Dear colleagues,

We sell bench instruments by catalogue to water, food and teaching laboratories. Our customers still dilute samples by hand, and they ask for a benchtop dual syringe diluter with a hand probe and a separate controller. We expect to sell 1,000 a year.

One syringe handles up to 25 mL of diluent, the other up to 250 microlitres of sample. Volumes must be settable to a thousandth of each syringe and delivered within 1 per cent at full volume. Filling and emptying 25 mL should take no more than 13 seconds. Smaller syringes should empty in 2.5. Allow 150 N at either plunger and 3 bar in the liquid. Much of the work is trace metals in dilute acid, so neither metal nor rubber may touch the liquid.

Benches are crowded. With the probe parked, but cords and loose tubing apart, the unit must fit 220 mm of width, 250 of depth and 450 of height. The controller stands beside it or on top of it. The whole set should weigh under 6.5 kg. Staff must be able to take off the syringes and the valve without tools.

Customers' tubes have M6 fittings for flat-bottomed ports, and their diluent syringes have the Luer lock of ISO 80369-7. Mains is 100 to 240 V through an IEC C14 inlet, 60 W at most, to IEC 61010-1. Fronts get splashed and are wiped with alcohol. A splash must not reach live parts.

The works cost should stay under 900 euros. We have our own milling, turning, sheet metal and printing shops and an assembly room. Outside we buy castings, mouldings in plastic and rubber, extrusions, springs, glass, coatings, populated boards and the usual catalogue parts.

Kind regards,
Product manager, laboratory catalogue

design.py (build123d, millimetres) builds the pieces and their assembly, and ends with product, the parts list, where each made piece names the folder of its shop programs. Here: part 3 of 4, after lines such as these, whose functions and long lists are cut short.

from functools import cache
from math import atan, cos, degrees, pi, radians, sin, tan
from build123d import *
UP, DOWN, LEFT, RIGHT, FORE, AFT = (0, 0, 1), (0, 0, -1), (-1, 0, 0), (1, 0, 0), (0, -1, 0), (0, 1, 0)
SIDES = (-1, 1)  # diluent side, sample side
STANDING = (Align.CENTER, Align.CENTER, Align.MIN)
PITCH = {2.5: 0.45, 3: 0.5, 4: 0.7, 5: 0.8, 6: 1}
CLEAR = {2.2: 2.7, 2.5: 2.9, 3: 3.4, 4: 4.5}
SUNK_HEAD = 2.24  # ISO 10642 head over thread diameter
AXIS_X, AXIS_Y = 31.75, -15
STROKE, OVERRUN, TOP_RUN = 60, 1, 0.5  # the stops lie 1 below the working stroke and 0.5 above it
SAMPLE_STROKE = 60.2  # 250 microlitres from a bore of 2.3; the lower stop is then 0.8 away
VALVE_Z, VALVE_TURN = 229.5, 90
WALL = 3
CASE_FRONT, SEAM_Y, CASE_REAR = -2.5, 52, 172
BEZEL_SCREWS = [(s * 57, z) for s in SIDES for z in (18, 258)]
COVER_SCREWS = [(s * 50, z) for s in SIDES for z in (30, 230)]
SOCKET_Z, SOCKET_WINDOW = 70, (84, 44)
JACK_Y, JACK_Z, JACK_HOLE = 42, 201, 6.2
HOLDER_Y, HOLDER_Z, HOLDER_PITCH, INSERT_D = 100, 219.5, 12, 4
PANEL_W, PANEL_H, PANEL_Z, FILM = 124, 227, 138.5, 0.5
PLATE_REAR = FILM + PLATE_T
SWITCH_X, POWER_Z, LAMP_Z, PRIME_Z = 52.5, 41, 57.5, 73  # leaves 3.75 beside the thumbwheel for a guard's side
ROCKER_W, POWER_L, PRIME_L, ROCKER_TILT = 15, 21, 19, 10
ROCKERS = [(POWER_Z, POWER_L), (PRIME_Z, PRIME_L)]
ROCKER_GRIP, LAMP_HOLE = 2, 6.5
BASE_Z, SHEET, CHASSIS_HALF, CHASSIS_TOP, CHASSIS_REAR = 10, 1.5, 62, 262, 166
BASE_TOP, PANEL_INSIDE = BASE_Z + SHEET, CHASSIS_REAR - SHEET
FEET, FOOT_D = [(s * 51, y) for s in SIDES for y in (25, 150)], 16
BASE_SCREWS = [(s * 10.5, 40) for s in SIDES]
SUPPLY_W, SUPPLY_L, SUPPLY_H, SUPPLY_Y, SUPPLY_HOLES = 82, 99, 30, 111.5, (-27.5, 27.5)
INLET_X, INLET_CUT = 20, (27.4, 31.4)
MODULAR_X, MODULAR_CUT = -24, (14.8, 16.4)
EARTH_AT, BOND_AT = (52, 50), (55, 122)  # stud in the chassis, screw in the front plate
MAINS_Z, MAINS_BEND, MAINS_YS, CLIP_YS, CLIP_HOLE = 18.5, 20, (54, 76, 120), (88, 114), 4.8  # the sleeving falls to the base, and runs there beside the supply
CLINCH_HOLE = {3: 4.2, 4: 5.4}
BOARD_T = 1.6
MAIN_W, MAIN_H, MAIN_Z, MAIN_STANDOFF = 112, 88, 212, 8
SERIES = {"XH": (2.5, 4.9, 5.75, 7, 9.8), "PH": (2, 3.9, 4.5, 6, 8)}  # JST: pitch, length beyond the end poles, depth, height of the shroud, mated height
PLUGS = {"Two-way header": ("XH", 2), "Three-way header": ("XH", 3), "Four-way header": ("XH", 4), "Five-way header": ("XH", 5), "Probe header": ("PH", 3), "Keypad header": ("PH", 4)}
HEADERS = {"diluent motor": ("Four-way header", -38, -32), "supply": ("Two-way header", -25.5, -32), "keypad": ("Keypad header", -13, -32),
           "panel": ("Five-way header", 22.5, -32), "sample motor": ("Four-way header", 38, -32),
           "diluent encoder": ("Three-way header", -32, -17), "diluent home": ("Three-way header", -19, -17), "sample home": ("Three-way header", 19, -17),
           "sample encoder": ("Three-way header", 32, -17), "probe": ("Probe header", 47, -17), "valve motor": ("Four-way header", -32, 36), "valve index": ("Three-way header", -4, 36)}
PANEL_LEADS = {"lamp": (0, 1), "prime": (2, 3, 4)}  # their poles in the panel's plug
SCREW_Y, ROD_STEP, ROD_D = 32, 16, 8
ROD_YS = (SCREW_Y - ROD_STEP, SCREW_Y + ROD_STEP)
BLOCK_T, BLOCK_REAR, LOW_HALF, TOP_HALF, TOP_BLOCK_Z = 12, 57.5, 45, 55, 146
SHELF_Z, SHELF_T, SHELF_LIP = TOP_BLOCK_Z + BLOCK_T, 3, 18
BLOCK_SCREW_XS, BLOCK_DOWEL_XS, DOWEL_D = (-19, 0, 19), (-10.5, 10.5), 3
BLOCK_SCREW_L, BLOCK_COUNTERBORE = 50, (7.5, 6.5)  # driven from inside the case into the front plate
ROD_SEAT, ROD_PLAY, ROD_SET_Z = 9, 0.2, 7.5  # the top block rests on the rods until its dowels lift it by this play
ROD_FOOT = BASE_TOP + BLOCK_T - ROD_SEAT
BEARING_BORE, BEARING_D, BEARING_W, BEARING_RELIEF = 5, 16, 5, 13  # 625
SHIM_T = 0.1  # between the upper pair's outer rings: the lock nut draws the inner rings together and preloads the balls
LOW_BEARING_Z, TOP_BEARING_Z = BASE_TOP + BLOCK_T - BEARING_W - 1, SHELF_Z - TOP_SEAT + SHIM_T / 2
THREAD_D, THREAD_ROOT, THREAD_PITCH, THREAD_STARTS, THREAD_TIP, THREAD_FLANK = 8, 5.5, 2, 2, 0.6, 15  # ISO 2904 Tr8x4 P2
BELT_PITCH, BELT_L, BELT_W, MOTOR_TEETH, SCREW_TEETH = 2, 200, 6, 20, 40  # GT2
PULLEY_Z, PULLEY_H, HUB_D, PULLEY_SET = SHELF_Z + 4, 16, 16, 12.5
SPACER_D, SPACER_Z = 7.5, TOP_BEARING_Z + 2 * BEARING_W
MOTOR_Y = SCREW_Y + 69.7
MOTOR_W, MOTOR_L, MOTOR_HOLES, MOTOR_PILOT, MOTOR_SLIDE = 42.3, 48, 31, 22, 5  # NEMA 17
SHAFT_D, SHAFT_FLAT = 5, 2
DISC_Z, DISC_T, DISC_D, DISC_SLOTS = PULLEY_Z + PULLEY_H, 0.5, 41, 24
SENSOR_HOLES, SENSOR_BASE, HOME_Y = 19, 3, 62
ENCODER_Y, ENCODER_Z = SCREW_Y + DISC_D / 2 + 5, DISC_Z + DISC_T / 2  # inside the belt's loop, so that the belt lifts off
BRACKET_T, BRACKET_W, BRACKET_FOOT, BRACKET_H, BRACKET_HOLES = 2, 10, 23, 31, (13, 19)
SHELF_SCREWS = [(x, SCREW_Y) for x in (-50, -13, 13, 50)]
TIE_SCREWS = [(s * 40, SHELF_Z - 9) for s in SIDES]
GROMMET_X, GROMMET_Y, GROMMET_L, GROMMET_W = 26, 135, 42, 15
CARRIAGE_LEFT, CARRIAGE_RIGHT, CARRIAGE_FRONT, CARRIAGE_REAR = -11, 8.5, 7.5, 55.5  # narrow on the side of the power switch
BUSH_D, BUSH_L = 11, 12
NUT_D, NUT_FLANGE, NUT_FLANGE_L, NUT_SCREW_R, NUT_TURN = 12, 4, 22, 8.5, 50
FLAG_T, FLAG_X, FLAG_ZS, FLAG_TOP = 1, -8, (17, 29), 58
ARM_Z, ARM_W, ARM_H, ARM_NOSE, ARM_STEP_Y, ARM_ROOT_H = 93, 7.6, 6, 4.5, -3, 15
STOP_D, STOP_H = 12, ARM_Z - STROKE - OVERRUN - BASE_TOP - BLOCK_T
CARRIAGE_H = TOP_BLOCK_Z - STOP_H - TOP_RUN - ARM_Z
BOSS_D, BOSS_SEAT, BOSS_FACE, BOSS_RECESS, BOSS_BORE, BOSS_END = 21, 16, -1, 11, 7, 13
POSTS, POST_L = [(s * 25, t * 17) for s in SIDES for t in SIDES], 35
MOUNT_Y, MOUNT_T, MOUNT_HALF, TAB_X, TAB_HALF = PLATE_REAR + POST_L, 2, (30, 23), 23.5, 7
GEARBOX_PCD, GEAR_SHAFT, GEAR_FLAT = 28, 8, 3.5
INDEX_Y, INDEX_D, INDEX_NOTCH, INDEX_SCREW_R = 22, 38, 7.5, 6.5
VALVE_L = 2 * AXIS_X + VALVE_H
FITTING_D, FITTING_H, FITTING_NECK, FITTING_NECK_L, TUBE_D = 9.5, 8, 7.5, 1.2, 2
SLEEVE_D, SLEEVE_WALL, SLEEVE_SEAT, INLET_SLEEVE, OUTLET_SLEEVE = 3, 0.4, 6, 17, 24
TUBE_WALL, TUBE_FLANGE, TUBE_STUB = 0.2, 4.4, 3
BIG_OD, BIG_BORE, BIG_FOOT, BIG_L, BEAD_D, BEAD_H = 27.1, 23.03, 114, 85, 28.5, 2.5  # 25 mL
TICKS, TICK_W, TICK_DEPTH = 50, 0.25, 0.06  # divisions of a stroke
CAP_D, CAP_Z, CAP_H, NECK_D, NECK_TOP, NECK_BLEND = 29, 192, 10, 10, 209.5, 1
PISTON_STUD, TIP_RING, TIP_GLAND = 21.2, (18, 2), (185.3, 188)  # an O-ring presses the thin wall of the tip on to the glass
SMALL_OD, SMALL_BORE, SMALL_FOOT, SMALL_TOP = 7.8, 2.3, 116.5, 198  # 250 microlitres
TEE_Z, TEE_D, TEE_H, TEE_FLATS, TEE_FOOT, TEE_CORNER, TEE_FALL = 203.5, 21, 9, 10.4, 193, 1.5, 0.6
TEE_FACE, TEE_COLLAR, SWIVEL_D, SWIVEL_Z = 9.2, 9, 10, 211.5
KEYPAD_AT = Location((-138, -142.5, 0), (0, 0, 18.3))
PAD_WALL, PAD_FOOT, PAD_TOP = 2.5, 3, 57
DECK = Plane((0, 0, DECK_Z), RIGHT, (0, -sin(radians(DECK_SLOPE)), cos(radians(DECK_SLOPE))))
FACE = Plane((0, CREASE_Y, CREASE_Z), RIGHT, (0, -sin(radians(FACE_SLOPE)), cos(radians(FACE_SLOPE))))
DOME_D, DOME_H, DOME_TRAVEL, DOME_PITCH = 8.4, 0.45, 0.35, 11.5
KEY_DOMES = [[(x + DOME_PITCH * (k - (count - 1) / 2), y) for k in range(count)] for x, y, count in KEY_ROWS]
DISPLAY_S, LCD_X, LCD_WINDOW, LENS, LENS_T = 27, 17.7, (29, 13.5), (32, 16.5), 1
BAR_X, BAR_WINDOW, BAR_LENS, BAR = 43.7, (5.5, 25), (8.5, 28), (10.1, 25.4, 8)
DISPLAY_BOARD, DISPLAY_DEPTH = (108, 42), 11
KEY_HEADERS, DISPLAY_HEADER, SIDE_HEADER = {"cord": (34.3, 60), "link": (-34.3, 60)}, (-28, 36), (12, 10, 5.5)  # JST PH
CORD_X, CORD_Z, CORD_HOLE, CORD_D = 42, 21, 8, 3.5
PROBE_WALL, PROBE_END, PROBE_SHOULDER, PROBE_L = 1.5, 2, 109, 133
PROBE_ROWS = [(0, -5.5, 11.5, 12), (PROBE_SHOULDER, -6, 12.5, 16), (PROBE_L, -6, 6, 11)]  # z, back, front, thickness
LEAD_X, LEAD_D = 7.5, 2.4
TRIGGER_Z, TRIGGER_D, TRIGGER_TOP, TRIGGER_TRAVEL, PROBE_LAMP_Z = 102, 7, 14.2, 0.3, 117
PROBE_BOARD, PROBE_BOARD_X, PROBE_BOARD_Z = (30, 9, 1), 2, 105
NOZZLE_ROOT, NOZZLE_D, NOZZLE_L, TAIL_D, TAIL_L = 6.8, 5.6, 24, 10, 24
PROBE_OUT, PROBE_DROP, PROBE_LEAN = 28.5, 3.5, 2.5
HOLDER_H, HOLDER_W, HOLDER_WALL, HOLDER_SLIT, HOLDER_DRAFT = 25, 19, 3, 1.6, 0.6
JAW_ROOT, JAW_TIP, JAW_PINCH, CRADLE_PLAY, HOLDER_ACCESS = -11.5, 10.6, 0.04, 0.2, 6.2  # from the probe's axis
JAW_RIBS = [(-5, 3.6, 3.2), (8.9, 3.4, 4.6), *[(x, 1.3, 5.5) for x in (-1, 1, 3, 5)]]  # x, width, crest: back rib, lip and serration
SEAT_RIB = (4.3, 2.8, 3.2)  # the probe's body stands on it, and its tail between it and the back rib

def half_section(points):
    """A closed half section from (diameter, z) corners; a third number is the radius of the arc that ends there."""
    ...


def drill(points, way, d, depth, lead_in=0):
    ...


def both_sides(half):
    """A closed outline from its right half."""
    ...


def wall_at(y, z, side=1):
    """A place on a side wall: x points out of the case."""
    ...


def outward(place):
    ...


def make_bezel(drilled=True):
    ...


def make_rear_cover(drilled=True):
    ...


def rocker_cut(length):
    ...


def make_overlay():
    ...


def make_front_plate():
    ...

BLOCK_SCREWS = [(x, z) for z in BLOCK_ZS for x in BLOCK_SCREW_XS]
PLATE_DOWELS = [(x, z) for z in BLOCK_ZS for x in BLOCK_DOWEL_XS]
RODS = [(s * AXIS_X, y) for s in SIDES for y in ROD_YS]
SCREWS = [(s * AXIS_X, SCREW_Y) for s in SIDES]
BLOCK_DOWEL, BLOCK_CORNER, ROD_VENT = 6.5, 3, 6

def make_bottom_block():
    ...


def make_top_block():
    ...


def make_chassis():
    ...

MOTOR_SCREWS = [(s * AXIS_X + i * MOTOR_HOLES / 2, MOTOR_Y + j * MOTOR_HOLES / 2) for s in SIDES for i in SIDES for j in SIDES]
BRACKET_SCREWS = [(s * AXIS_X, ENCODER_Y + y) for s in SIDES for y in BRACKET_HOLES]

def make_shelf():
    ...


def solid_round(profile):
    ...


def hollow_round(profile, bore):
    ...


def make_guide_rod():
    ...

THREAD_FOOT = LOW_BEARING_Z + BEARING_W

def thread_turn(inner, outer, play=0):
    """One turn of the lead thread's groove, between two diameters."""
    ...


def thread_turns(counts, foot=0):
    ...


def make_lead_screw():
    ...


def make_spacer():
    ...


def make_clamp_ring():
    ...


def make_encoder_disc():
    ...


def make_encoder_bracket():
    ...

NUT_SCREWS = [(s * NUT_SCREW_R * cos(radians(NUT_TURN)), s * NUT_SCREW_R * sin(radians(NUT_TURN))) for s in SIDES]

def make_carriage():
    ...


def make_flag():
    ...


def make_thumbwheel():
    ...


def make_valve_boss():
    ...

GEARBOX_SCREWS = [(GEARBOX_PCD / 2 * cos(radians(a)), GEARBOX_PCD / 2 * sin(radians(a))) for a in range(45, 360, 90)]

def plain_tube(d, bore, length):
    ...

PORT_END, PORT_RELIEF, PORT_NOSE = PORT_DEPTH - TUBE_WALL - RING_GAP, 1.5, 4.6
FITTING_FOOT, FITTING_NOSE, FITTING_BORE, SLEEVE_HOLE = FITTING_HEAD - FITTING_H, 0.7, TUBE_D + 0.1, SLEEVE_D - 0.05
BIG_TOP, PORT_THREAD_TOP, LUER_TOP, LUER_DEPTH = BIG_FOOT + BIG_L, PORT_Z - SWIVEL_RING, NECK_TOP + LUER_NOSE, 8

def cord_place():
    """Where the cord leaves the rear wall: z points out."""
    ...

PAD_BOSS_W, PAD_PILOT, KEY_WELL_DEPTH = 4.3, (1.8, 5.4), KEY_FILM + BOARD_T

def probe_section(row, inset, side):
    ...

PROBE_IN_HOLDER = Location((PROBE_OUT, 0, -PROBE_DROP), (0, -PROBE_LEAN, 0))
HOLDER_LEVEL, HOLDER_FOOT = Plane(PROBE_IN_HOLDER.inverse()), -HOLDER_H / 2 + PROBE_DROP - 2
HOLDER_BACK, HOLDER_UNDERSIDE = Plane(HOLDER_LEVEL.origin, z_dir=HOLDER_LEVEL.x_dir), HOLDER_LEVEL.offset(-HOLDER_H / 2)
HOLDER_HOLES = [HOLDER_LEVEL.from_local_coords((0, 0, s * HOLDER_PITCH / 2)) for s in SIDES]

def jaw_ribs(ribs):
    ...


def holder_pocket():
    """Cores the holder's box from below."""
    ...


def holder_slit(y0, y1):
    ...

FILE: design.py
def make_probe_holder(drilled=True):
    high, ribs, seat = HOLDER_H + 4, jaw_ribs(JAW_RIBS), jaw_ribs([SEAT_RIB])
    with BuildPart() as holder:
        with BuildSketch(Plane.XY.offset(HOLDER_FOOT)):
            with Locations((JAW_TIP, 0)):
                RectangleRounded(PROBE_OUT + JAW_TIP + 4, HOLDER_W, 1, align=(Align.MAX, Align.CENTER))
            with Locations((JAW_ROOT, 0)):
                RectangleRounded(PROBE_OUT, HOLDER_W - 2 * HOLDER_WALL, 1, align=(Align.MIN, Align.CENTER), mode=Mode.SUBTRACT)
        extrude(amount=high, taper=HOLDER_DRAFT)
        extrude(ribs, high, taper=HOLDER_DRAFT)
        extrude(seat, -HOLDER_FOOT, taper=HOLDER_DRAFT)
        split(bisect_by=HOLDER_BACK)
        split(bisect_by=HOLDER_UNDERSIDE)
        split(bisect_by=HOLDER_UNDERSIDE.offset(HOLDER_H), keep=Keep.BOTTOM)
        for side in SIDES:
            loft([probe_section(row, JAW_PINCH, side) for row in PROBE_ROWS[:2]], ruled=True, mode=Mode.SUBTRACT)
        with Locations((0, 0, HOLDER_FOOT)):
            Cone((TAIL_D + CRADLE_PLAY) / 2, (TAIL_D + CRADLE_PLAY) / 2 + 0.12, -HOLDER_FOOT, align=STANDING, mode=Mode.SUBTRACT)
        add(holder_pocket(), mode=Mode.SUBTRACT)
        add(holder_slit(-HOLDER_W, HOLDER_W), mode=Mode.SUBTRACT)
        if drilled:
            drill(HOLDER_HOLES, HOLDER_LEVEL.x_dir, CLEAR[3], HOLDER_WALL)
            drill([p + HOLDER_LEVEL.x_dir * 2 * HOLDER_WALL for p in HOLDER_HOLES], HOLDER_LEVEL.x_dir, HOLDER_ACCESS, PROBE_OUT + JAW_ROOT - HOLDER_WALL)
    return holder.part


# ---- Bought parts

PAN_HEAD, CAP_HEAD = {2.2: (4.2, 1.8), 2.5: (5, 2.1), 2.9: (5.5, 2.4), 3: (5.6, 2.4), 4: (8, 3.1)}, {2.5: 4.5, 3: 5.5, 4: 7}
KEY_SIZE = {2.5: 2, 3: 2.5, 4: 3}


def shank(d, length, point=0.12):
    return [(d * (1 - 2 * point), -length), (d, point * d - length)]


def hex_socket(z, size, depth):
    with BuildSketch(Plane.XY.offset(z)) as socket:
        RegularPolygon(size / 2, 6, major_radius=False)
    extrude(socket.sketch, -depth, mode=Mode.SUBTRACT)


def pan_screw(d, length):
    head, high = PAN_HEAD[d]
    tip = shank(d, length) if d in PITCH else [(0.2 * d, -length), (d, 0.8 * d - length)]
    with BuildPart() as screw:
        revolve(solid_round([*tip, (d, 0), (head, 0), (head, high / 2), (0.6 * head, high)]), Axis.Z)
        with Locations((0, 0, high)):
            Box(0.5 * head, 0.12 * head, 1.2 * high, mode=Mode.SUBTRACT)
            Box(0.12 * head, 0.5 * head, 1.2 * high, mode=Mode.SUBTRACT)
    return screw.part


def cap_screw(d, length):
    with BuildPart() as screw:
        revolve(solid_round([*shank(d, length), (d, 0), (CAP_HEAD[d], 0), (CAP_HEAD[d], d - 0.3), (CAP_HEAD[d] - 0.6, d)]), Axis.Z)
        hex_socket(d, KEY_SIZE[d], 0.55 * d)
    return screw.part


def sunk_screw(d, length):
    with BuildPart() as screw:
        revolve(solid_round([*shank(d, length), (d, -(SUNK_HEAD - 1) * d / 2), (SUNK_HEAD * d, 0)]), Axis.Z)
        hex_socket(0, KEY_SIZE[d] - 0.5, 0.44 * d)
    return screw.part


def set_screw(d, length):
    with BuildPart() as screw:
        revolve(solid_round([*shank(d, length), (d, 0)]), Axis.Z)
        hex_socket(0, d / 2, d / 2)
    return screw.part


def turned(profile, bore=0):
    with BuildPart() as part:
        revolve(solid_round(profile), Axis.Z)
        if bore:
            drill([(0, 0, min(p[1] for p in profile))], UP, bore, 200)
    return part.part


def dowel_pin(d, length):
    return turned([(0.8 * d, 0), (d, 0.1 * d), (d, length - 0.1 * d), (0.8 * d, length)])


def hex_nut(d, flats, high, collar=0):
    with BuildPart() as nut:
        with BuildSketch():
            RegularPolygon(flats / 2, 6, major_radius=False)
        extrude(amount=high)
        if collar:
            Cylinder(flats / 2 - 0.3, high + collar, align=STANDING)
        drill([(0, 0, 0)], UP, d, high + collar)
    return nut.part


def clinch_nut(d, body, high):
    return turned([(CLINCH_HOLE[d], -0.9), (CLINCH_HOLE[d], 0), (body, 0), (body, high)], d)


def hex_post():
    with BuildPart() as post:
        with BuildSketch():
            RegularPolygon(5.5 / 2, 6, major_radius=False)
        extrude(amount=POST_L)
        revolve(solid_round([*shank(3, 5.5), (3, 0)]), Axis.Z)
        drill([(0, 0, POST_L)], DOWN, 3, 8)
    return post.part


MOTOR_CORNERS, MOTOR_PLUG_Z = [(i * MOTOR_HOLES / 2, j * MOTOR_HOLES / 2) for i in SIDES for j in SIDES], 6
ROTOR_D, GEARBOX_D, GEARBOX_L, VALVE_MOTOR_L = 24, 36, 27, 34


def stepper_case(top, length):
    """A 42 mm frame with its end bells and socket."""
    with BuildPart() as case:
        for z, high, corner in ((top, 9, 4), (top - 9, length - 19, 6), (top - length + 10, 10, 4)):
            with BuildSketch(Plane.XY.offset(z)) as frame:
                Rectangle(MOTOR_W, MOTOR_W)
                chamfer(frame.vertices(), corner)
            extrude(amount=-high)
        with Locations((0, MOTOR_W / 2 + 2, top - length + MOTOR_PLUG_Z)):
            Box(14, 4, 7)
    return case.part


def stepper():
    with BuildPart() as motor:
        add(stepper_case(0, MOTOR_L))
        Cylinder(MOTOR_PILOT / 2, 2, align=STANDING)
        drill([(0, 0, 2)], DOWN, SHAFT_D + 0.1, MOTOR_L)
        drill([(0, 0, -9)], DOWN, ROTOR_D + 0.4, MOTOR_L - 19)
        drill([(*p, 0) for p in MOTOR_CORNERS], DOWN, 3, 5)
    return motor.part


def flatted_shaft(profile, flat, length):
    with BuildPart() as shaft:
        revolve(solid_round(profile), Axis.Z)
        with Locations((flat + 1, 0, profile[-1][1] - length)):
            Box(2, 10, length, align=STANDING, mode=Mode.SUBTRACT)
    return shaft.part


def stepper_rotor():
    return flatted_shaft([(SHAFT_D, 3 - MOTOR_L), (SHAFT_D, 10.1 - MOTOR_L), (ROTOR_D, 10.1 - MOTOR_L), (ROTOR_D, -9.1), (SHAFT_D, -9.1), (SHAFT_D, 23.5), (SHAFT_D - 1, 24)], SHAFT_FLAT, 15)


def gear_motor():
    with BuildPart() as motor:
        add(stepper_case(-GEARBOX_L, VALVE_MOTOR_L))
        revolve(solid_round([(GEARBOX_D, -GEARBOX_L), (GEARBOX_D, 0), (MOTOR_PILOT, 0), (MOTOR_PILOT, 2)]), Axis.Z)
        drill([(0, 0, 2)], DOWN, GEAR_SHAFT + 0.1, 12)
        drill([(0, 0, -10)], DOWN, 20.2, 6.2)
        drill([(*p, 0) for p in GEARBOX_SCREWS], DOWN, 3, 6)
    return motor.part


def gear_shaft():
    return flatted_shaft([(20, -16.1), (20, -10.1), (GEAR_SHAFT - 0.02, -10.1), (GEAR_SHAFT - 0.02, 16.5), (GEAR_SHAFT - 1, 17)], GEAR_FLAT, 12)


def tip_diameter(teeth):
    return teeth * BELT_PITCH / pi - 0.51


def pulley(teeth):
    tip = tip_diameter(teeth)
    with BuildPart() as wheel:
        with BuildSketch(Plane.XY.offset(1)):
            Circle(tip / 2)
            with PolarLocations(tip / 2 - 0.15, teeth):
                Circle(0.6, mode=Mode.SUBTRACT)
        extrude(amount=BELT_W + 1)
        for z in (0, BELT_W + 2):
            with Locations((0, 0, z)):
                Cylinder(max(tip + 3, HUB_D) / 2, 1, align=STANDING)
        with Locations((0, 0, BELT_W + 3)):
            Cylinder(HUB_D / 2, PULLEY_H - BELT_W - 3, align=STANDING)
        drill([(0, 0, 0)], UP, SHAFT_D, PULLEY_H)
        drill([(0, 0, PULLEY_SET)], RIGHT, 3, HUB_D)
    return wheel.part


def belt():
    big, small, span = tip_diameter(SCREW_TEETH) / 2, tip_diameter(MOTOR_TEETH) / 2, MOTOR_Y - SCREW_Y
    lean = Vector((1 - ((big - small) / span) ** 2) ** 0.5, (big - small) / span)
    with BuildPart() as band:
        with BuildSketch():
            for more, mode in ((0.8, Mode.ADD), (0, Mode.SUBTRACT)):
                a, b = lean * (big + more), lean * (small + more) + (0, span)
                with BuildLine():
                    Line(a, b)
                    ThreePointArc(b, (0, span + small + more), (-b.X, b.Y))
                    Line((-b.X, b.Y), (-a.X, a.Y))
                    ThreePointArc((-a.X, a.Y), (0, -big - more), a)
                make_face(mode=mode)
        extrude(amount=BELT_W)
    return band.part


NUT_L = 26


def lead_nut():
    """Flanged half, spring and follower half."""
    ridge, first = thread_turn(THREAD_D - THREAD_PITCH, THREAD_D + 0.8, 0.05), round((ARM_Z - THREAD_FOOT) / THREAD_PITCH)
    with BuildPart() as nut:
        with BuildSketch():
            SlotOverall(NUT_FLANGE_L, NUT_D + 1, rotation=NUT_TURN)
        extrude(amount=-NUT_FLANGE)
        coils = [(d, 10 + 2 * k + z) for k in range(4) for d, z in ((10, 0), (11.4, 1))]
        revolve(solid_round([(NUT_D - 0.05, 0), (NUT_D - 0.05, 10), *coils, (10, 18), (11.4, 18), (11.4, NUT_L)]), Axis.Z)
        drill([(0, 0, -NUT_FLANGE)], UP, THREAD_D + 0.5, NUT_L + NUT_FLANGE)
        drill([(*p, 0) for p in NUT_SCREWS], DOWN, 2.7, NUT_FLANGE)
        with thread_turns([first + k for k in (-1, 0, 1, 2, 3, 10, 11)], THREAD_FOOT - ARM_Z):
            add(ridge, clean=False)
    return nut.part


SENSOR_W, SENSOR_LEAD, SENSOR_PLUG = 6.3, 6, 2


def optical_switch():
    with BuildPart() as switch:
        with BuildSketch():
            SlotOverall(SENSOR_HOLES + 5.6, SENSOR_W)
            with Locations((0, SENSOR_LEAD / 2)):
                Rectangle(8, SENSOR_LEAD)
            with GridLocations(SENSOR_HOLES, 1, 2, 1):
                Circle(1.6, mode=Mode.SUBTRACT)
        extrude(amount=SENSOR_BASE)
        with GridLocations(7.5, 1, 2, 1):
            Box(4.4, SENSOR_W, 10.8, align=STANDING)
    return switch.part


TERMINAL_XS, TERMINAL_Y, TERMINAL_Z = {"live": 30, "neutral": 20, "earth": 10, "minus": -10, "plus": -20}, SUPPLY_L / 2 - 8, 20  # at the rear, away from the carriages and the slots


def power_supply():
    with BuildPart() as supply:
        Box(SUPPLY_W, SUPPLY_L, SUPPLY_H, align=STANDING)
        with Locations((0, TERMINAL_Y + 1, 10)):
            Box(SUPPLY_W - 2, 16, SUPPLY_H, align=STANDING, mode=Mode.SUBTRACT)
        with Locations(*[(x, TERMINAL_Y, 10) for x in TERMINAL_XS.values()]):
            Box(9, 10, TERMINAL_Z - 10, align=STANDING)
        with Locations((0, -9, SUPPLY_H)):
            with GridLocations(8, 22, 9, 3):
                Box(3, 17, 2, mode=Mode.SUBTRACT)
        drill([(0, y, 0) for y in SUPPLY_HOLES], UP, 3, 5.5)
    return supply.part

def snap_in(flange, high, cut, deep, grip):
    """Flange, body and two ramped clips of a part that snaps into a panel at z = 0."""
    w, h = cut[0] - 0.2, cut[1] - 0.2
    with BuildPart() as body:
        with BuildSketch():
            RectangleRounded(*flange, 1)
        extrude(amount=high)
        with BuildSketch():
            RectangleRounded(w, h, 1.6)
        extrude(amount=-deep)
        with BuildSketch(Plane.YZ):
            for s in SIDES:
                corners = [(s * (h / 2 - 0.5), -grip), (s * (h / 2 - 0.5), -grip - 4), (s * h / 2, -grip - 4), (s * (h / 2 + 0.55), -grip)]
                Polygon(*corners[::s], align=None)
        extrude(amount=w / 5, both=True)
    return body.part


INLET_DEEP, INLET_TABS = 22, {"live": (7, -8), "neutral": (0, -8), "earth": (7, 8)}


def mains_inlet():
    with BuildPart() as inlet:
        add(snap_in((31, 34), 2.5, INLET_CUT, INLET_DEEP, SHEET))
        with BuildSketch(Plane.XY.offset(2.5)):
            Polygon(*both_sides([(12, -3), (12, 9), (8, 13.5)]), align=None)  # IEC 60320 C14
        extrude(amount=-17, mode=Mode.SUBTRACT)
        with Locations((-7, 3, -14.5), (7, 3, -14.5), (0, 7, -14.5)):
            Box(2, 4, 13, align=STANDING)
        with Locations((0, -10, 2.5)):
            Box(24, 9, 1.6)
        with Locations(*[(-x, z, -INLET_DEEP - 3) for x, z in INLET_TABS.values()]):
            Box(2.4, 6, 6)
    return inlet.part


MODULAR_DEEP, MODULAR_PLUG = 18, (9.65, 6.6)  # 6P4C


def modular_socket():
    with BuildPart() as socket:
        add(snap_in((17, 20), 2, MODULAR_CUT, MODULAR_DEEP, SHEET))
        with Locations((0, 0, -8)):
            Box(MODULAR_PLUG[0] + 0.15, MODULAR_PLUG[1] + 0.2, 11, align=STANDING, mode=Mode.SUBTRACT)
        with Locations((0, -4, -8)):
            Box(4, 2, 6, align=STANDING, mode=Mode.SUBTRACT)
    return socket.part


def modular_plug():
    with BuildPart() as plug:
        with Locations((0, 0, -8)):
            Box(*MODULAR_PLUG, 20, align=STANDING)
        with BuildSketch(Plane.YZ):
            Polygon((-3, -2.05), (-3.9, -2.05), (-3.3, -7), (-3, -7), align=None)
        extrude(amount=1.6, both=True)
    return plug.part


ROCKER_DEEP, ROCKER_PIVOT = 12, -1
POWER_TAB, POWER_TAB_AT, PRIME_TAB = (3.8, 7.4, 12), (3.2, 4.6), (4.2, 2.6, 6)  # the mains tabs carry fully insulated 4.8 receptacles
BOOT_WALL, BOOT_GRIP, BOOT_BODY, BOOT_NECK, BOOT_END, MAINS_SLEEVE = 1.1, 0.35, 26, 38, 44, (10, 8.4)  # the boot is stretched 5 per cent


def rocker_body(length, tabs, size):
    with BuildPart() as body:
        add(snap_in((ROCKER_W, length), 2, rocker_cut(length), ROCKER_DEEP, ROCKER_GRIP))
        with Locations((0, 0, -5)):
            Box(10.4, length - 4.6, 8, align=STANDING, mode=Mode.SUBTRACT)
        with Locations((0, 0, ROCKER_PIVOT)):
            Cylinder(1.05, 12, rotation=(0, 90, 0), mode=Mode.SUBTRACT)
        with Locations(*[(*p, -ROCKER_DEEP - size[2]) for p in tabs]):
            Box(*size, align=STANDING)
    return body.part


def switch_boot():
    """It grips the switch's body behind the plate, and its neck grips the sleeving; z is the depth behind the panel."""
    w, h = (size - 0.2 - 2 * BOOT_GRIP for size in rocker_cut(POWER_L))
    with BuildPart() as boot:
        for wall, mode in ((BOOT_WALL, Mode.ADD), (0, Mode.SUBTRACT)):
            with BuildSketch(Plane.XY.offset(PLATE_REAR), Plane.XY.offset(BOOT_BODY)):
                RectangleRounded(w + 2 * wall, h + 2 * wall, 1.6 + wall)
            with BuildSketch(Plane.XY.offset(BOOT_NECK), Plane.XY.offset(BOOT_END)):
                Circle(MAINS_SLEEVE[0] / 2 - BOOT_GRIP + wall)
            loft(ruled=True, mode=mode)
    return boot.part


MAINS_WAY = [(SWITCH_X, y, z) for y, z in zip((BOOT_NECK, *MAINS_YS), (POWER_Z, POWER_Z, MAINS_Z, MAINS_Z))]


def mains_sleeving():
    with BuildPart() as sleeving:
        with BuildLine() as way:
            FilletPolyline(*MAINS_WAY, radius=MAINS_BEND)
        with BuildSketch(Plane(MAINS_WAY[0], z_dir=AFT)):
            Circle(MAINS_SLEEVE[0] / 2)
            Circle(MAINS_SLEEVE[1] / 2, mode=Mode.SUBTRACT)
        sweep(path=way.line)
    return sleeving.part


def rocker(length):
    reach = length / 2 - 2.7
    with BuildPart() as lever:
        with BuildSketch(Plane.YZ):
            Circle(reach)
            Polygon(*both_sides([(reach, -1.4), (reach, 5.4)])[:2], (0, 3.9), (-reach, 5.4), (-reach, -1.4), align=None, mode=Mode.INTERSECT)
        extrude(amount=5, both=True)
        Cylinder(1, 11.8, rotation=(0, 90, 0))
    return lever.part


def lamp_holder():
    with BuildPart() as holder:
        revolve(hollow_round([(LAMP_HOLE - 0.8, -7), (LAMP_HOLE + 0.7, -ROCKER_GRIP), (LAMP_HOLE - 0.1, -ROCKER_GRIP), (LAMP_HOLE - 0.1, 0), (8.5, 0), (7.5, 1.8)],
                             [(3.9, -7), (3.9, -1.5), (3, -1.5), (3, 0), (5.5, 1.8)]), Axis.Z)
    return holder.part


def led():
    with BuildPart() as lamp:
        revolve(half_section([(0, 0), (3.8, 0), (3.8, 1), (3, 1), (3, 3.66), (0, 5.16, -1.5)]), Axis.Z)
        with Locations((0, 0, -4)):
            Box(3, 0.5, 4, align=STANDING)
    return lamp.part


JACK_DEEP, PLUG_OUT, PLUG_DROP, PLUG_D = 16, 12.5, 14, 5.6


def jack_socket():
    with BuildPart() as socket:
        with Locations((0, 0, -JACK_DEEP)):
            Box(9, 9, JACK_DEEP - WALL, align=STANDING)
        revolve(solid_round([(6, -WALL), (6, 2)]), Axis.Z)
        drill([(0, 0, 2)], DOWN, 3.5, 14.5)
    return socket.part


def jack_plug():
    with BuildPart() as plug:
        revolve(solid_round([(2, -12), (3.5, -11), (3.5, 2), (PLUG_D, 2), (PLUG_D, PLUG_OUT + 2), (PLUG_D - 1.6, PLUG_OUT + 3)]), Axis.Z)
        with Locations(Plane((0, 0, PLUG_OUT), z_dir=FORE)):
            Cone(PLUG_D / 2 - 0.1, 2, PLUG_DROP, align=STANDING)
    return plug.part


def header(piece):
    """Shrouded header with its keyed plug."""
    series, poles = PLUGS[piece]
    pitch, ends, deep, shroud, high = SERIES[series]
    span = (poles - 1) * pitch
    with BuildPart() as mated:
        Box(span + ends, deep, shroud, align=STANDING)
        Box(span + ends - 1.7, deep - 1.65, high, align=STANDING)
        with Locations(*[(s * span / 2, 0.5 - deep / 2, shroud) for s in SIDES]):
            Box(1, 0.9, high - shroud - 0.8, align=STANDING)
    return mated.part


def side_header():
    w, deep, high = SIDE_HEADER
    with BuildPart() as mated:
        with Locations((0, -1.2, 0)):
            Box(w, deep - 2.4, high, align=STANDING)
        with Locations((0, 0, high / 2)):
            Box(w - 2.2, deep, high - 1.2)
    return mated.part


LCD = (33, 18, 8)


def lcd_module():
    with BuildPart() as lcd:
        Box(*LCD, align=STANDING)
        with Locations((0, 0, LCD[2])):
            Box(LCD_WINDOW[0] + 1, LCD_WINDOW[1] + 1, 0.4, mode=Mode.SUBTRACT)
    return lcd.part


def bar_graph():
    with BuildPart() as bar:
        Box(*BAR, align=STANDING)
        with Locations((0, 0, BAR[2])):
            with GridLocations(1, 2.54, 1, 10):
                Box(5, 1.7, 0.8)
    return bar.part


TRIGGER_SEAT, TACTILE_BODY = PROBE_BOARD_X + PROBE_BOARD[2], 3.6
TACTILE_STEM = [(4.5, TACTILE_BODY - 2), (4.5, TACTILE_BODY - 1), (3.4, TACTILE_BODY - 1)]


def tactile_switch(travel):
    with BuildPart() as switch:
        Box(6, 6, TACTILE_BODY, align=STANDING)
        drill([(0, 0, TACTILE_BODY)], DOWN, 3.5, 1)
        drill([(0, 0, TACTILE_BODY - 1)], DOWN, 4.6, 1 + travel)
    return switch.part


CROWN_D = 3


def key_dome():
    return turned([(DOME_D, 0), (DOME_D, 0.06), (CROWN_D + 0.1, DOME_H - 0.03)], CROWN_D + 0.1)


def dome_crown():
    return turned([(CROWN_D, DOME_TRAVEL), (CROWN_D, DOME_H)])


def trigger_cap():
    top = TRIGGER_TOP - TRIGGER_SEAT
    return turned([*TACTILE_STEM, (3.4, TACTILE_BODY + 2), (TRIGGER_D, TACTILE_BODY + 2), (TRIGGER_D, top - 1), (TRIGGER_D - 2, top, -1)])


def o_ring(bore, cord):
    with BuildPart() as ring:
        Torus((bore + cord) / 2, cord / 2)
    return ring.part


def barrel(profile, bore, zero, arcs, stroke=STROKE):
    """Glass, with a stroke's scale engraved down from zero; arcs: the angles of a tick, a fifth and a tenth tick."""
    with BuildPart() as glass:
        revolve(solid_round(profile), Axis.Z)
        drill([(0, 0, profile[0][1])], UP, bore, profile[-1][1] - profile[0][1])
        for arc, counts in zip(arcs, ([k for k in range(TICKS) if k % 5], range(5, TICKS, 10), range(0, TICKS + 1, 10))):
            with BuildSketch(Plane.XZ.rotated((0, 0, -125))):
                with Locations(*[(profile[-1][0] / 2, zero - stroke * k / TICKS) for k in counts]):
                    Rectangle(2 * TICK_DEPTH, TICK_W)
            revolve(axis=Axis.Z, revolution_arc=arc, mode=Mode.SUBTRACT)
    return glass.part


def diluent_barrel():
    bead = [(BIG_OD, CAP_Z - BEAD_H), (BEAD_D, CAP_Z - BEAD_H / 2, -1.5), (BIG_OD, CAP_Z - 0.05, -1.5)]
    return barrel([(BIG_OD - 1, BIG_FOOT), (BIG_OD, BIG_FOOT + 0.5, -0.5), *bead, (BIG_OD, BIG_TOP)], BIG_BORE, TIP_GLAND[1] + 1, (20, 28, 36))


def sample_barrel():
    return barrel([(SMALL_OD, SMALL_FOOT), (SMALL_OD, SMALL_TOP)], SMALL_BORE, TEE_FOOT - 1, (40, 60, 80), SAMPLE_STROKE)


def grommet():
    with BuildPart() as ring:
        for z, high, more in ((-1.2, 1.2, 3), (0, SHELF_T, 0), (SHELF_T, 1.2, 3)):
            with BuildSketch(Plane.XY.offset(z)):
                SlotOverall(GROMMET_L + more, GROMMET_W + more)
                SlotOverall(GROMMET_L - 2, GROMMET_W - 2, mode=Mode.SUBTRACT)
            extrude(amount=high)
    return ring.part


RELIEF_L = 9


def strain_relief():
    return turned([(CORD_HOLE - 1.5, -PAD_WALL - 3), (CORD_HOLE + 0.9, -PAD_WALL - 0.2), (CORD_HOLE - 0.05, -PAD_WALL - 0.2), (CORD_HOLE - 0.05, 0), (10.5, 0), (10.5, 2), (7, 2), (5.5, RELIEF_L)], CORD_D)


LUG_T, LUG_L, TOOTHED_T, EARTH_NUT_H = 0.8, 16, 0.5, 3.2


def toothed_washer():
    with BuildPart() as washer:
        with BuildSketch():
            Circle(4)
            Circle(2.15, mode=Mode.SUBTRACT)
            with PolarLocations(4, 8):
                Rectangle(1.8, 1.2, mode=Mode.SUBTRACT)
        extrude(amount=TOOTHED_T)
    return washer.part


def ring_terminal():
    with BuildPart() as lug:
        with BuildSketch():
            Circle(4)
            Rectangle(LUG_L, 4, align=(Align.MIN, Align.CENTER))
            Circle(2.15, mode=Mode.SUBTRACT)
        extrude(amount=LUG_T)
        with Locations((LUG_L - 4, 0, 2)):
            Cylinder(1.9, 8, rotation=(0, 90, 0))
    return lug.part


def cable_clip():
    """A locking saddle on a foot whose barb snaps through the base."""
    high, foot = MAINS_Z - BASE_TOP, CLIP_HOLE - 0.1
    with BuildPart() as clip:
        with BuildSketch(Plane.XZ):
            with Locations((0, high)):
                Circle(MAINS_SLEEVE[0] / 2 + 1.2)
            Rectangle(MAINS_SLEEVE[0] + 2.4, high, align=(Align.CENTER, Align.MIN))
            with Locations((0, high)):
                Circle(MAINS_SLEEVE[0] / 2 - 0.02, mode=Mode.SUBTRACT)
        extrude(amount=3, both=True)
        revolve(solid_round([(foot - 1.5, -SHEET - 3), (CLIP_HOLE + 0.9, -SHEET), (foot, -SHEET), (foot, 0)]), Axis.Z)
    return clip.part


def cable_tie(d):
    with BuildPart() as tie:
        Cylinder(d / 2 + 0.8, 2.5)
        with Locations((d / 2 + 1.5, 0, 0)):
            Box(3.4, 4, 4)
        Cylinder(d / 2, 5, mode=Mode.SUBTRACT)
    return tie.part


# ---- Places

def facing(at, way, x=None):
    """A place whose z points along way."""
    return Location(Plane(at, x, way) if x else Plane(at, z_dir=way))


def driven(points, way):
    """Screws whose tips point along way."""
    return [facing(p, -Vector(way)) for p in points]


def behind(x, y, z):
    """A place whose z points to the rear and whose y points down."""
    return facing((x, y, z), AFT, RIGHT)


def before(x, y, z):
    """A place whose z points to the front and whose y points up."""
    return facing((x, y, z), FORE, RIGHT)


def within(place, point):
    return tuple((place * Location(point)).position)


XS = [s * AXIS_X for s in SIDES]
CARRIAGES = [Location((x, SCREW_Y, ARM_Z)) for x in XS]
LEFT_SYRINGE, RIGHT_SYRINGE = (Location((x, AXIS_Y, 0)) for x in XS)
VALVE_AT, VALVE_AXIS = Location((0, BOSS_FACE, VALVE_Z)), behind(-AXIS_X, 0, VALVE_Z)
VALVE_MOTOR_AT = facing((-AXIS_X, MOUNT_Y + MOUNT_T, VALVE_Z), FORE, UP)
ENCODERS = [facing((s * AXIS_X, ENCODER_Y, ENCODER_Z), FORE, (0, 0, s)) for s in SIDES]
HOMES = [facing((x, HOME_Y, SHELF_Z), DOWN, LEFT) for x in XS]
INDEX_AT = facing((TAB_X - AXIS_X, INDEX_Y, VALVE_Z), LEFT, FORE)
INLET_FITTING = facing((PORT_END - VALVE_L / 2, AXIS_Y, VALVE_Z), RIGHT)
OUTLET_FITTING = facing((AXIS_X + TEE_FACE - PORT_END, AXIS_Y, TEE_Z), LEFT)
MAIN_AT = before(0, CHASSIS_REAR - MAIN_STANDOFF, MAIN_Z)
SUPPLY_AT = Location((0, SUPPLY_Y, BASE_TOP))
JACK_AT = wall_at(JACK_Y, JACK_Z) * facing((0, 0, 0), RIGHT, AFT)
HOLDER_AT = wall_at(HOLDER_Y, HOLDER_Z)
PROBE_AT = HOLDER_AT * PROBE_IN_HOLDER
TRIGGER_AT = PROBE_AT * facing((TRIGGER_SEAT, 0, TRIGGER_Z), RIGHT, UP)
KEY_BOARD_AT = KEYPAD_AT * Location(DECK.offset(-KEY_WELL_DEPTH))
DISPLAY_BOARD_AT = KEYPAD_AT * Location(FACE.offset(-DISPLAY_DEPTH - BOARD_T))
SIDE_HEADERS = [KEY_BOARD_AT * facing((*p, 0), DOWN, LEFT) for p in KEY_HEADERS.values()] + [DISPLAY_BOARD_AT * facing((*DISPLAY_HEADER, 0), DOWN, RIGHT)]
RELIEF_AT = KEYPAD_AT * Location(cord_place())
STUD_AT, BOND_SEAT = before(EARTH_AT[0], PANEL_INSIDE, EARTH_AT[1]), behind(BOND_AT[0], PLATE_REAR, BOND_AT[1])
SECOND_LUG = TOOTHED_T + LUG_T + EARTH_NUT_H  # the inlet's earth has the first nut to itself
LUGS = [at * Location((0, 0, z), (0, 0, a)) for at, z, a in ((STUD_AT, TOOTHED_T, 90), (STUD_AT, SECOND_LUG, 180), (STUD_AT, SECOND_LUG + LUG_T, 90), (BOND_SEAT, TOOTHED_T, 90))]
POWER_TABS, PRIME_TABS = [(i * POWER_TAB_AT[0], j * POWER_TAB_AT[1]) for i in SIDES for j in SIDES], [(0, j * 4) for j in (-1, 0, 1)]
DOMES = {f"key {k}{letter if len(row) > 1 else ''}": KEY_BOARD_AT * Location((*at, BOARD_T)) for k, row in enumerate(KEY_DOMES, 1) for letter, at in zip("abcd", row)}


def headers(piece):
    return [MAIN_AT * Location((x, y, BOARD_T)) for kind, x, y in HEADERS.values() if kind == piece]


# ---- Cables and tubes

CORE_D, CORE_PITCH, CORE_BEND, CORE_COLOURS = 1.2, 1.3, 5, ("red", "black", "white", "orange")


def lead(d, finish, corners, radius=None):
    """A cable along straight runs, bent round at each corner."""
    corners, radius = [Vector(c) for c in corners], radius or 3.3 * d
    ways = [(b - a).normalized() for a, b in zip(corners, corners[1:])]
    through = [(corners[0], ways[0])]
    for corner, a, b in zip(corners[1:], ways, ways[1:]):
        back = radius * tan(radians(a.get_angle(b)) / 2)
        through += [(corner - a * back, a), (corner + b * back, b)] if back > 0.1 else []
    return cable(d, finish, [*through, (corners[-1], ways[-1])])


def cable(d, finish, through):
    return {"d": d, "finish": finish, "through": [["frame", tuple(p), tuple(Vector(way).normalized())] for p, way in through]}


def hanging(points):
    """Places and directions of a free curve."""
    points = [Vector(p) for p in points]
    return [(p, (b - p).normalized() + (p - a).normalized()) for a, p, b in zip(points, points[1:], points[2:])]


def hank(centre, long, short, start, end, y0, y1, step=45):
    """Loops of an ellipse with these half axes, from one angle to another, drifting in y."""
    count = round(abs(end - start) / step)
    loops = []
    for k in range(count + 1):
        a = radians(start + (end - start) * k / count)
        at = Vector(centre) + Vector(long) * cos(a) + Vector(short) * sin(a) + (0, y0 + (y1 - y0) * k / count, 0)
        loops.append((at, (Vector(short) * cos(a) - Vector(long) * sin(a)) * (end - start)))
    return loops


def straight(place, *heights):
    way = place.z_axis.direction * (heights[-1] - heights[0])
    return [(within(place, (0, 0, z)), way) for z in heights]


def poles_of(name):
    """Where the cores of a lead enter their plug."""
    piece, x, y = HEADERS["panel" if name in PANEL_LEADS else name]
    series, poles = PLUGS[piece]
    pitch, *_, high = SERIES[series]
    return [Vector(within(MAIN_AT, (x + pitch * (k - (poles - 1) / 2), y, BOARD_T + high))) for k in PANEL_LEADS.get(name, range(poles))]


def plug_of(name):
    return tuple((poles_of(name)[0] + poles_of(name)[-1]) / 2)


def ribbon(name, corners, depth, tabs=None):
    """A core for each pole of a lead, side by side along the corners, and from this depth straight into its plug."""
    poles, (x, y, z) = len(poles_of(name)), plug_of(name)
    corners = [Vector(c) for c in (*corners, (x, depth, z), (x, y, z))]
    ways = [(b - a).normalized() for a, b in zip(corners, corners[1:])]
    spread = Vector(RIGHT) * CORE_PITCH
    mitres = [spread]
    for a, b in zip(ways[-2::-1], ways[::-1]):
        mitres.insert(0, spread - b * (spread.dot(a + b) / b.dot(a + b)))
        spread = mitres[0] - a * mitres[0].dot(a)
    runs = [[c + m * (k - (poles - 1) / 2) for c, m in zip(corners, [spread, *mitres])] for k in range(poles)]
    if tabs:
        runs = [[tab, Vector(tab) + ways[0] * 8, *run] for tab, run in zip(tabs, runs)]
    return [lead(CORE_D, f"{colour} plastic", run, CORE_BEND) for colour, run in zip(CORE_COLOURS, runs)]


def terminal(name, rise=0):
    return within(SUPPLY_AT, (TERMINAL_XS[name], TERMINAL_Y, TERMINAL_Z + rise))


def inlet_tab(name, run=0):
    return INLET_X + INLET_TABS[name][0], CHASSIS_REAR - INLET_DEEP - 6 - run, SOCKET_Z + INLET_TABS[name][1]


def mains_run(i, j, rise_y, rise_z):
    """A core's way from its tab on the power switch through boot and sleeving, to where it has risen from the base."""
    x, z = SWITCH_X + i * POWER_TAB_AT[0], POWER_Z + j * POWER_TAB_AT[1]
    corners = [(BOOT_NECK - 1, POWER_Z), (MAINS_YS[0] + j / 2, POWER_Z), (MAINS_YS[1] + j / 2, MAINS_Z), (rise_y, MAINS_Z)]
    inside = [(SWITCH_X + i * CORE_PITCH, y, high + j * CORE_PITCH) for y, high in corners]
    return [(x, ROCKER_DEEP + POWER_TAB[2], z), (x, BOOT_BODY + 1, z), *inside, (*inside[-1][:2], rise_z)]


FILL_HANK = (-104, 0, 175), (35.5, 0, 0), (0, 0, 36)
PROBE_HANK = (108, 0, 106), (19, 0, 34), (-19, 0, 11)
LEAD_HANK = (106, 0, 107.5), (18.5, 0, 32.5), (-17, 0, 10)
TIE_D = 8
COIL_FROM, COIL_TO, COIL_R, COIL_TURNS = Vector(-132, 63, 7.3), Vector(-82, 182, 7.3), 5.4, 34
LANE_FORE, LANE_AFT = GROMMET_Y - 3.5, GROMMET_Y + 1


def coil():
    along = (COIL_TO - COIL_FROM) / (4 * COIL_TURNS)
    side = along.normalized().cross(Vector(UP))
    spokes = [Vector(UP), side, Vector(DOWN), -side]
    return [(COIL_FROM + along * k + spokes[k % 4] * COIL_R, spokes[(k + 1) % 4] * COIL_R * pi / 2 + along) for k in range(4 * COIL_TURNS + 1)]


def wiring():
    motor_z, under_shelf, live, neutral = SHELF_Z - MOTOR_L + MOTOR_PLUG_Z, SHELF_Z - SENSOR_PLUG, "brown plastic", "blue plastic"
    cables = []
    for s, name in zip(SIDES, ("diluent", "sample")):
        x = plug_of(name + " motor")[0]
        cables += ribbon(name + " motor", [(s * AXIS_X, MOTOR_Y + MOTOR_W / 2 + 4, motor_z), (s * AXIS_X, LANE_AFT + 2, motor_z), (x, LANE_AFT, SHELF_Z - 8)], LANE_AFT)
        foot = (s * (AXIS_X - SENSOR_LEAD), ENCODER_Y - SENSOR_PLUG, ENCODER_Z)
        cables += ribbon(name + " encoder", [foot, (s * 14, *foot[1:]), (s * 16, 85, plug_of(name + " encoder")[2])], 125)
        x, y = plug_of(name + " home")[0], HOME_Y + SENSOR_LEAD
        cables += ribbon(name + " home", [(s * AXIS_X, y, under_shelf), (s * AXIS_X, y + 8, under_shelf), (s * 5, y + 8, under_shelf), (s * 5, 112, under_shelf - 12),
                                          (s * 5, LANE_FORE, 128), (x, LANE_FORE, 146)], LANE_FORE)
    socket = Vector(within(VALVE_MOTOR_AT, (0, MOTOR_W / 2 + 4, MOTOR_PLUG_Z - GEARBOX_L - VALVE_MOTOR_L)))
    socket_out = socket + VALVE_MOTOR_AT.y_axis.direction * 8
    index = within(INDEX_AT, (0, SENSOR_LEAD, SENSOR_PLUG))
    x_keypad, x_lamp, x_prime = (plug_of(name)[0] for name in ("keypad", "lamp", "prime"))
    lugs = [(within(p, (LUG_L, 0, 2)), p.x_axis.direction) for p in LUGS]
    cables += [
        *ribbon("valve motor", [socket, socket_out, (socket_out.X, 118, VALVE_Z + 6)], 128),
        *ribbon("valve index", [index, (*index[:2], 259), (index[0], 70, 259)], 110),
        *ribbon("probe", [within(JACK_AT, (0, 0, -JACK_DEEP - run)) for run in (0, 12)], 110),
        *ribbon("prime", [(SWITCH_X, 50, PRIME_Z), (SWITCH_X, 100, PRIME_Z), (x_prime, LANE_AFT, 95)], LANE_AFT, [(SWITCH_X, ROCKER_DEEP + PRIME_TAB[2], PRIME_Z + z) for _, z in PRIME_TABS]),
        *ribbon("lamp", [(SWITCH_X, 6.5, LAMP_Z), (SWITCH_X, 60, LAMP_Z), (40, 85, 72), (x_lamp, LANE_AFT, 100)], LANE_AFT),
        *ribbon("keypad", [(MODULAR_X, CHASSIS_REAR - MODULAR_DEEP, SOCKET_Z), (MODULAR_X, LANE_AFT, SOCKET_Z), (x_keypad, LANE_AFT, 120)], LANE_AFT),
        *[lead(2, colour, [terminal(pole), terminal(pole, 16), (terminal(pole)[0], 118, terminal(pole, 16)[2]), (end.X, 118, 85), (end.X, LANE_AFT + 2, 105), (end.X, LANE_AFT + 2, end.Z), end])
          for pole, colour, end in zip(("plus", "minus"), ("red plastic", "black plastic"), poles_of("supply"))],
        *[lead(2.2, colour, [inlet_tab(pole), inlet_tab(pole, 10), *mains_run(i, 1, inlet_tab(pole, 10)[1], z)[::-1]])
          for pole, colour, i, z in (("live", live, 1, inlet_tab("live")[2]), ("neutral", neutral, -1, 50))],
        *[lead(2.2, colour, [*mains_run(i, -1, y, z), (*terminal(pole)[:2], z), terminal(pole)])
          for pole, colour, i, y, z in (("live", live, 1, 143, 45), ("neutral", neutral, -1, 136, 49))],
        lead(2.2, "green plastic", [inlet_tab("earth"), inlet_tab("earth", 10), (EARTH_AT[0], 128, 92), (EARTH_AT[0], lugs[0][0][1], 92), lugs[0][0]]),
        lead(2.2, "green plastic", [lugs[1][0], Vector(lugs[1][0]) + lugs[1][1] * 14, (*terminal("earth")[:2], EARTH_AT[1]), terminal("earth")]),
        lead(2.2, "green plastic", [lugs[2][0], (*lugs[2][0][:2], 80), (57, 120, 84), (*lugs[3][0][:2], 94), lugs[3][0]]),
    ]
    ends = [(within(p, (0, SIDE_HEADER[1] / 2, SIDE_HEADER[2] / 2)), p.y_axis.direction) for p in SIDE_HEADERS]
    socket_end = (MODULAR_X, CHASSIS_REAR + 12, SOCKET_Z)
    return cables + [
        *[cable(CORE_D, f"{colour} plastic", [(Vector(p) + outward(KEYPAD_AT) * (2 * k - 3), way) for p, way in (ends[1], (ends[2][0], -ends[2][1]))])
          for k, colour in enumerate(CORE_COLOURS)],
        cable(CORD_D, "#e6dcaa plastic", [ends[0], *straight(RELIEF_AT, -25, -PAD_WALL - 3, RELIEF_L), ((-149, 59, 15), (1, 0.3, -0.25)), *coil(),
                                          *hanging([COIL_TO, (-64, 190, 10), (-44, 203, 22), (-28, 208, 48), (-24, 198, 67), socket_end]), (socket_end, FORE)]),
        cable(LEAD_D - 0.2, "black plastic", [
            *straight(PROBE_AT * Location((PROBE_BOARD_X + 1.5, 0, 0)), PROBE_BOARD_Z - PROBE_BOARD[0] / 2, 22), *straight(PROBE_AT * Location((LEAD_X, 0, 0)), 9, -8),
            *hanging([(113, 102, 205), (112, 85, 175), (110, 62, 152), (118, 42, 138), (127, 32, 125)]), *hank(*LEAD_HANK, -40, -580, 24, 20.5),
            *hanging([(84, 24, 84), (79.5, 30, 112), (81, 37, 141), (87, 40, 166), within(JACK_AT, (0, -PLUG_DROP, PLUG_OUT))]), (within(JACK_AT, (0, -PLUG_DROP, PLUG_OUT)), UP)]),
        cable(TUBE_D, "#e8ecf0 plastic", [*straight(INLET_FITTING, -TUBE_STUB, FITTING_FOOT + SLEEVE_SEAT - INLET_SLEEVE), *hanging([(-70, -15, 229.5), (-90, -15, 225.5), (-108, -15.5, 217), (-124, -16, 205)]),
                                          *hank(*FILL_HANK, 135, 1005, -16.5, -22, 30), ((-70, -21, 151), (1, 0, 0.55)), ((-48, -21, 164), (1, 0, 0.55))]),
        cable(TUBE_D, "#e8ecf0 plastic", [*straight(OUTLET_FITTING, -TUBE_STUB, FITTING_FOOT + SLEEVE_SEAT - OUTLET_SLEEVE), *hanging([(68, -15, 203.5), (87, -9, 192), (107, 4, 168), (124, 14, 141), (131, 17, 122)]),
                                          *hank(*PROBE_HANK, -50, -770, 19, 23.5), *hanging([(131, 24, 122), (124, 34, 132), (115, 45, 140), (107, 64, 153), (107, 92, 172), (106, 102, 192)]), *straight(PROBE_AT, -TAIL_L, 60, PROBE_L + NOZZLE_L + 24)]),
    ]


def ties():
    spots = [hank(*loop, a, a + 1, y, y, 1)[0] for loop, a, y in ((FILL_HANK, 135, -18.8), (FILL_HANK, 285, -19.7), (PROBE_HANK, 0, 22), (PROBE_HANK, 175, 21))]
    return [facing(at, way, FORE) for at, way in spots]


def copies(name, *numbers):
    """Names of copies: a count, or a first and a last number."""
    first, last = numbers if len(numbers) > 1 else (1, numbers[0])
    return [f"{name}-{k}" for k in range(first, last + 1)]


def of_side(k, **counts):
    """One syringe drive's share of the copies of these pieces."""
    return [c for name, n in counts.items() for c in copies(name.replace("_", " "), n * (k - 1) + 1, n * k)]


def put(names, way=None, travel=40, **more):
    return {"put": [names] if isinstance(names, str) else names, **({"from": tuple(way), "travel": travel} if way is not None else {}), **more}


def thread(male, d, a, b, pitch=None):
    return {"male": male, "d": d, "pitch": pitch or PITCH[d], "from": a, "to": b}


def axial(male, d, z0, z1, pitch=None):
    return thread(male, d, (0, 0, z0), (0, 0, z1), pitch)


def made(name, material, finish, **more):
    return name, {"folder": name.lower().replace(" ", "_"), "material": material, "finish": finish, **more}


def bought(name, what, finish=None, material=None, grams=None, **more):
    given = {"finish": finish, "material": material, "grams": grams}
    return name, {"bought": what, **{k: v for k, v in given.items() if v}, **more}


if __name__ == "__main__":
    m3_pan, m3_cap, m4_set = pan_screw(3, 6), cap_screw(3, 6), set_screw(4, 5)
    m3_long, board_screw, sensor, lug, dowel = pan_screw(3, 8), pan_screw(2.2, 6.5), optical_switch(), ring_terminal(), dowel_pin(DOWEL_D, 10)
    m3_nut = hex_nut(3, 5.5, 2.4)
    inner_ring, outer_ring = plain_tube(8.5, BEARING_BORE, BEARING_W), plain_tube(BEARING_D, 9.1, BEARING_W)
    bearings = lambda apart: [Location((x, SCREW_Y, z)) for x in XS for z in (LOW_BEARING_Z, TOP_BEARING_Z - apart / 2, TOP_BEARING_Z + BEARING_W + apart / 2)]
    sensor_screws = [Location((s * SENSOR_HOLES / 2, 0, SENSOR_BASE)) for s in SIDES]
    rocker_at = [before(SWITCH_X, 0, z) for z, _ in ROCKERS]

    def each(shape, places):
        return [place * shape for place in places]

    assembly = Compound(children=[
        Location() * make_front_plate(),  # Front plate-1
        before(0, FILM, 0) * make_overlay(),  # Overlay-1
        Location() * make_bezel(),  # Bezel-1
        Location() * make_rear_cover(),  # Rear cover-1
        Location() * make_chassis(),  # Chassis-1
        Location() * make_shelf(),  # Shelf-1
        Location((0, 0, BASE_TOP)) * make_bottom_block(),  # Bottom block-1
        Location((0, 0, TOP_BLOCK_Z)) * make_top_block(),  # Top block-1
        *each(cap_screw(4, BLOCK_SCREW_L), driven([(x, BLOCK_REAR - BLOCK_COUNTERBORE[1], z) for x, z in BLOCK_SCREWS], FORE)),  # Block screw
        *each(dowel, [behind(x, PLATE_REAR + BLOCK_DOWEL - 11, z) for x, z in PLATE_DOWELS]),  # Block dowel
        *each(m3_long, driven([(*p, SHELF_Z + SHELF_T) for p in SHELF_SCREWS], DOWN)),  # Shelf screw
        *each(m3_pan, driven([(x, CHASSIS_REAR, z) for x, z in TIE_SCREWS], FORE)),  # Tie screw
        *each(pan_screw(4, 10), driven([(*p, BASE_Z) for p in BASE_SCREWS], UP)),  # Base screw
        *each(board_screw, driven([(x, PLATE_REAR, z) for x, z in BEZEL_SCREWS], FORE)),  # Bezel screw
        *each(m3_long, driven([(x, CASE_REAR - WALL, z) for x, z in COVER_SCREWS], FORE)),  # Cover screw
        *each(clinch_nut(3, 6.3, 1.5), [before(x, PANEL_INSIDE, z) for x, z in COVER_SCREWS]),  # Cover nut
        *each(clinch_nut(4, 7.9, 2), [Location((*p, BASE_TOP)) for p in FEET]),  # Foot nut
        *each(turned([(9, 6 - BASE_Z), (9, -BASE_Z), (FOOT_D - 2, -BASE_Z), (FOOT_D, 0)], 4.2), [Location((*p, BASE_Z)) for p in FEET]),  # Foot
        *each(pan_screw(4, 8), driven([(*p, 6) for p in FEET], UP)),  # Foot screw
        *each(grommet(), [Location((s * GROMMET_X, GROMMET_Y, SHELF_Z)) for s in SIDES]),  # Grommet

        *each(make_guide_rod(), [Location((*p, ROD_FOOT)) for p in RODS]),  # Guide rod
        *each(plain_tube(STOP_D, ROD_D - 0.08, STOP_H), [Location((x, ROD_YS[1], z)) for z in (BASE_TOP + BLOCK_T, TOP_BLOCK_Z - STOP_H) for x in XS]),  # Stop collar
        *each(m4_set, [facing((x, SCREW_Y + s * (ROD_STEP + ROD_D / 2 + 5), BASE_TOP + ROD_SET_Z), (0, s, 0)) for x in XS for s in SIDES]),  # Rod screw
        *each(make_lead_screw(), [Location((*p, THREAD_FOOT)) for p in SCREWS]),  # Lead screw
        *each(inner_ring, bearings(0)),  # Inner ring
        *each(outer_ring, bearings(SHIM_T)),  # Outer ring
        *each(plain_tube(BEARING_D - 0.1, 10, SHIM_T), [Location((*p, SHELF_Z - BEARING_W - SHIM_T)) for p in SCREWS]),  # Bearing shim

        *each(make_clamp_ring(), [Location((*p, SHELF_Z)) for p in SCREWS]),  # Clamp ring
        *each(make_spacer(), [Location((*p, SPACER_Z)) for p in SCREWS]),  # Spacer
        *each(pulley(SCREW_TEETH), [Location((*p, PULLEY_Z)) for p in SCREWS]),  # Screw pulley
        *each(pulley(MOTOR_TEETH), [Location((x, MOTOR_Y, PULLEY_Z)) for x in XS]),  # Motor pulley
        *each(set_screw(3, 5), [facing((x + SHAFT_FLAT + 5, y, PULLEY_Z + PULLEY_SET), RIGHT) for y in (SCREW_Y, MOTOR_Y) for x in XS]),  # Pulley screw
        *each(belt(), [Location((*p, PULLEY_Z + 1.5)) for p in SCREWS]),  # Belt
        *each(make_encoder_disc(), [Location((*p, DISC_Z)) for p in SCREWS]),  # Encoder disc
        *each(hex_nut(5, 8, 4.7, 1.5), [Location((*p, DISC_Z + DISC_T)) for p in SCREWS]),  # Lock nut
        *each(stepper(), [Location((x, MOTOR_Y, SHELF_Z)) for x in XS]),  # Stepper
        *each(stepper_rotor(), [Location((x, MOTOR_Y, SHELF_Z)) for x in XS]),  # Stepper rotor
        *each(m3_cap, driven([(*p, SHELF_Z + SHELF_T) for p in MOTOR_SCREWS], DOWN)),  # Motor screw
        *each(sensor, [*ENCODERS, *HOMES, INDEX_AT]),  # Optical switch
        *each(m3_pan, [p * s for p in HOMES for s in sensor_screws]),  # Home screw
        *each(m3_long, [p * s for p in (*ENCODERS, INDEX_AT) for s in sensor_screws]),  # Sensor screw
        *each(m3_nut, [p * facing((s * SENSOR_HOLES / 2, 0, -t), DOWN, AFT) for p, t in zip((*ENCODERS, INDEX_AT), (BRACKET_T, BRACKET_T, MOUNT_T)) for s in SIDES]),  # Sensor nut
        *each(make_encoder_bracket(), [Location((x, ENCODER_Y, SHELF_Z + SHELF_T)) for x in XS]),  # Encoder bracket
        *each(cap_screw(3, 5), driven([(*p, SHELF_Z + SHELF_T + BRACKET_T) for p in BRACKET_SCREWS], DOWN)),  # Bracket screw
        *each(make_carriage(), CARRIAGES),  # Carriage
        *each(turned([(BUSH_D - 0.6, 0), (BUSH_D + 0.03, 0.4), (BUSH_D + 0.03, BUSH_L - 0.4), (BUSH_D - 0.6, BUSH_L)], ROD_D + 0.03),
              [c * Location((0, s * ROD_STEP, z)) for c in CARRIAGES for z in (0, CARRIAGE_H - BUSH_L) for s in SIDES]),  # Bush
        *each(lead_nut(), CARRIAGES),  # Lead nut
        *each(cap_screw(2.5, 10), [c * p for c in CARRIAGES for p in driven([(*q, -NUT_FLANGE) for q in NUT_SCREWS], UP)]),  # Nut screw
        *each(make_flag(), [Location((x, CARRIAGE_REAR, ARM_Z)) for x in XS]),  # Flag
        *each(pan_screw(2.5, 5), driven([(x + FLAG_X, CARRIAGE_REAR + FLAG_T, ARM_Z + z) for x in XS for z in FLAG_ZS], FORE)),  # Flag screw
        *each(make_thumbwheel(), [Location((x, AXIS_Y, ARM_Z)) for x in XS]),  # Thumbwheel

        *each(make_valve_boss(), [behind(x, 0, VALVE_Z) for x in XS]),  # Valve boss
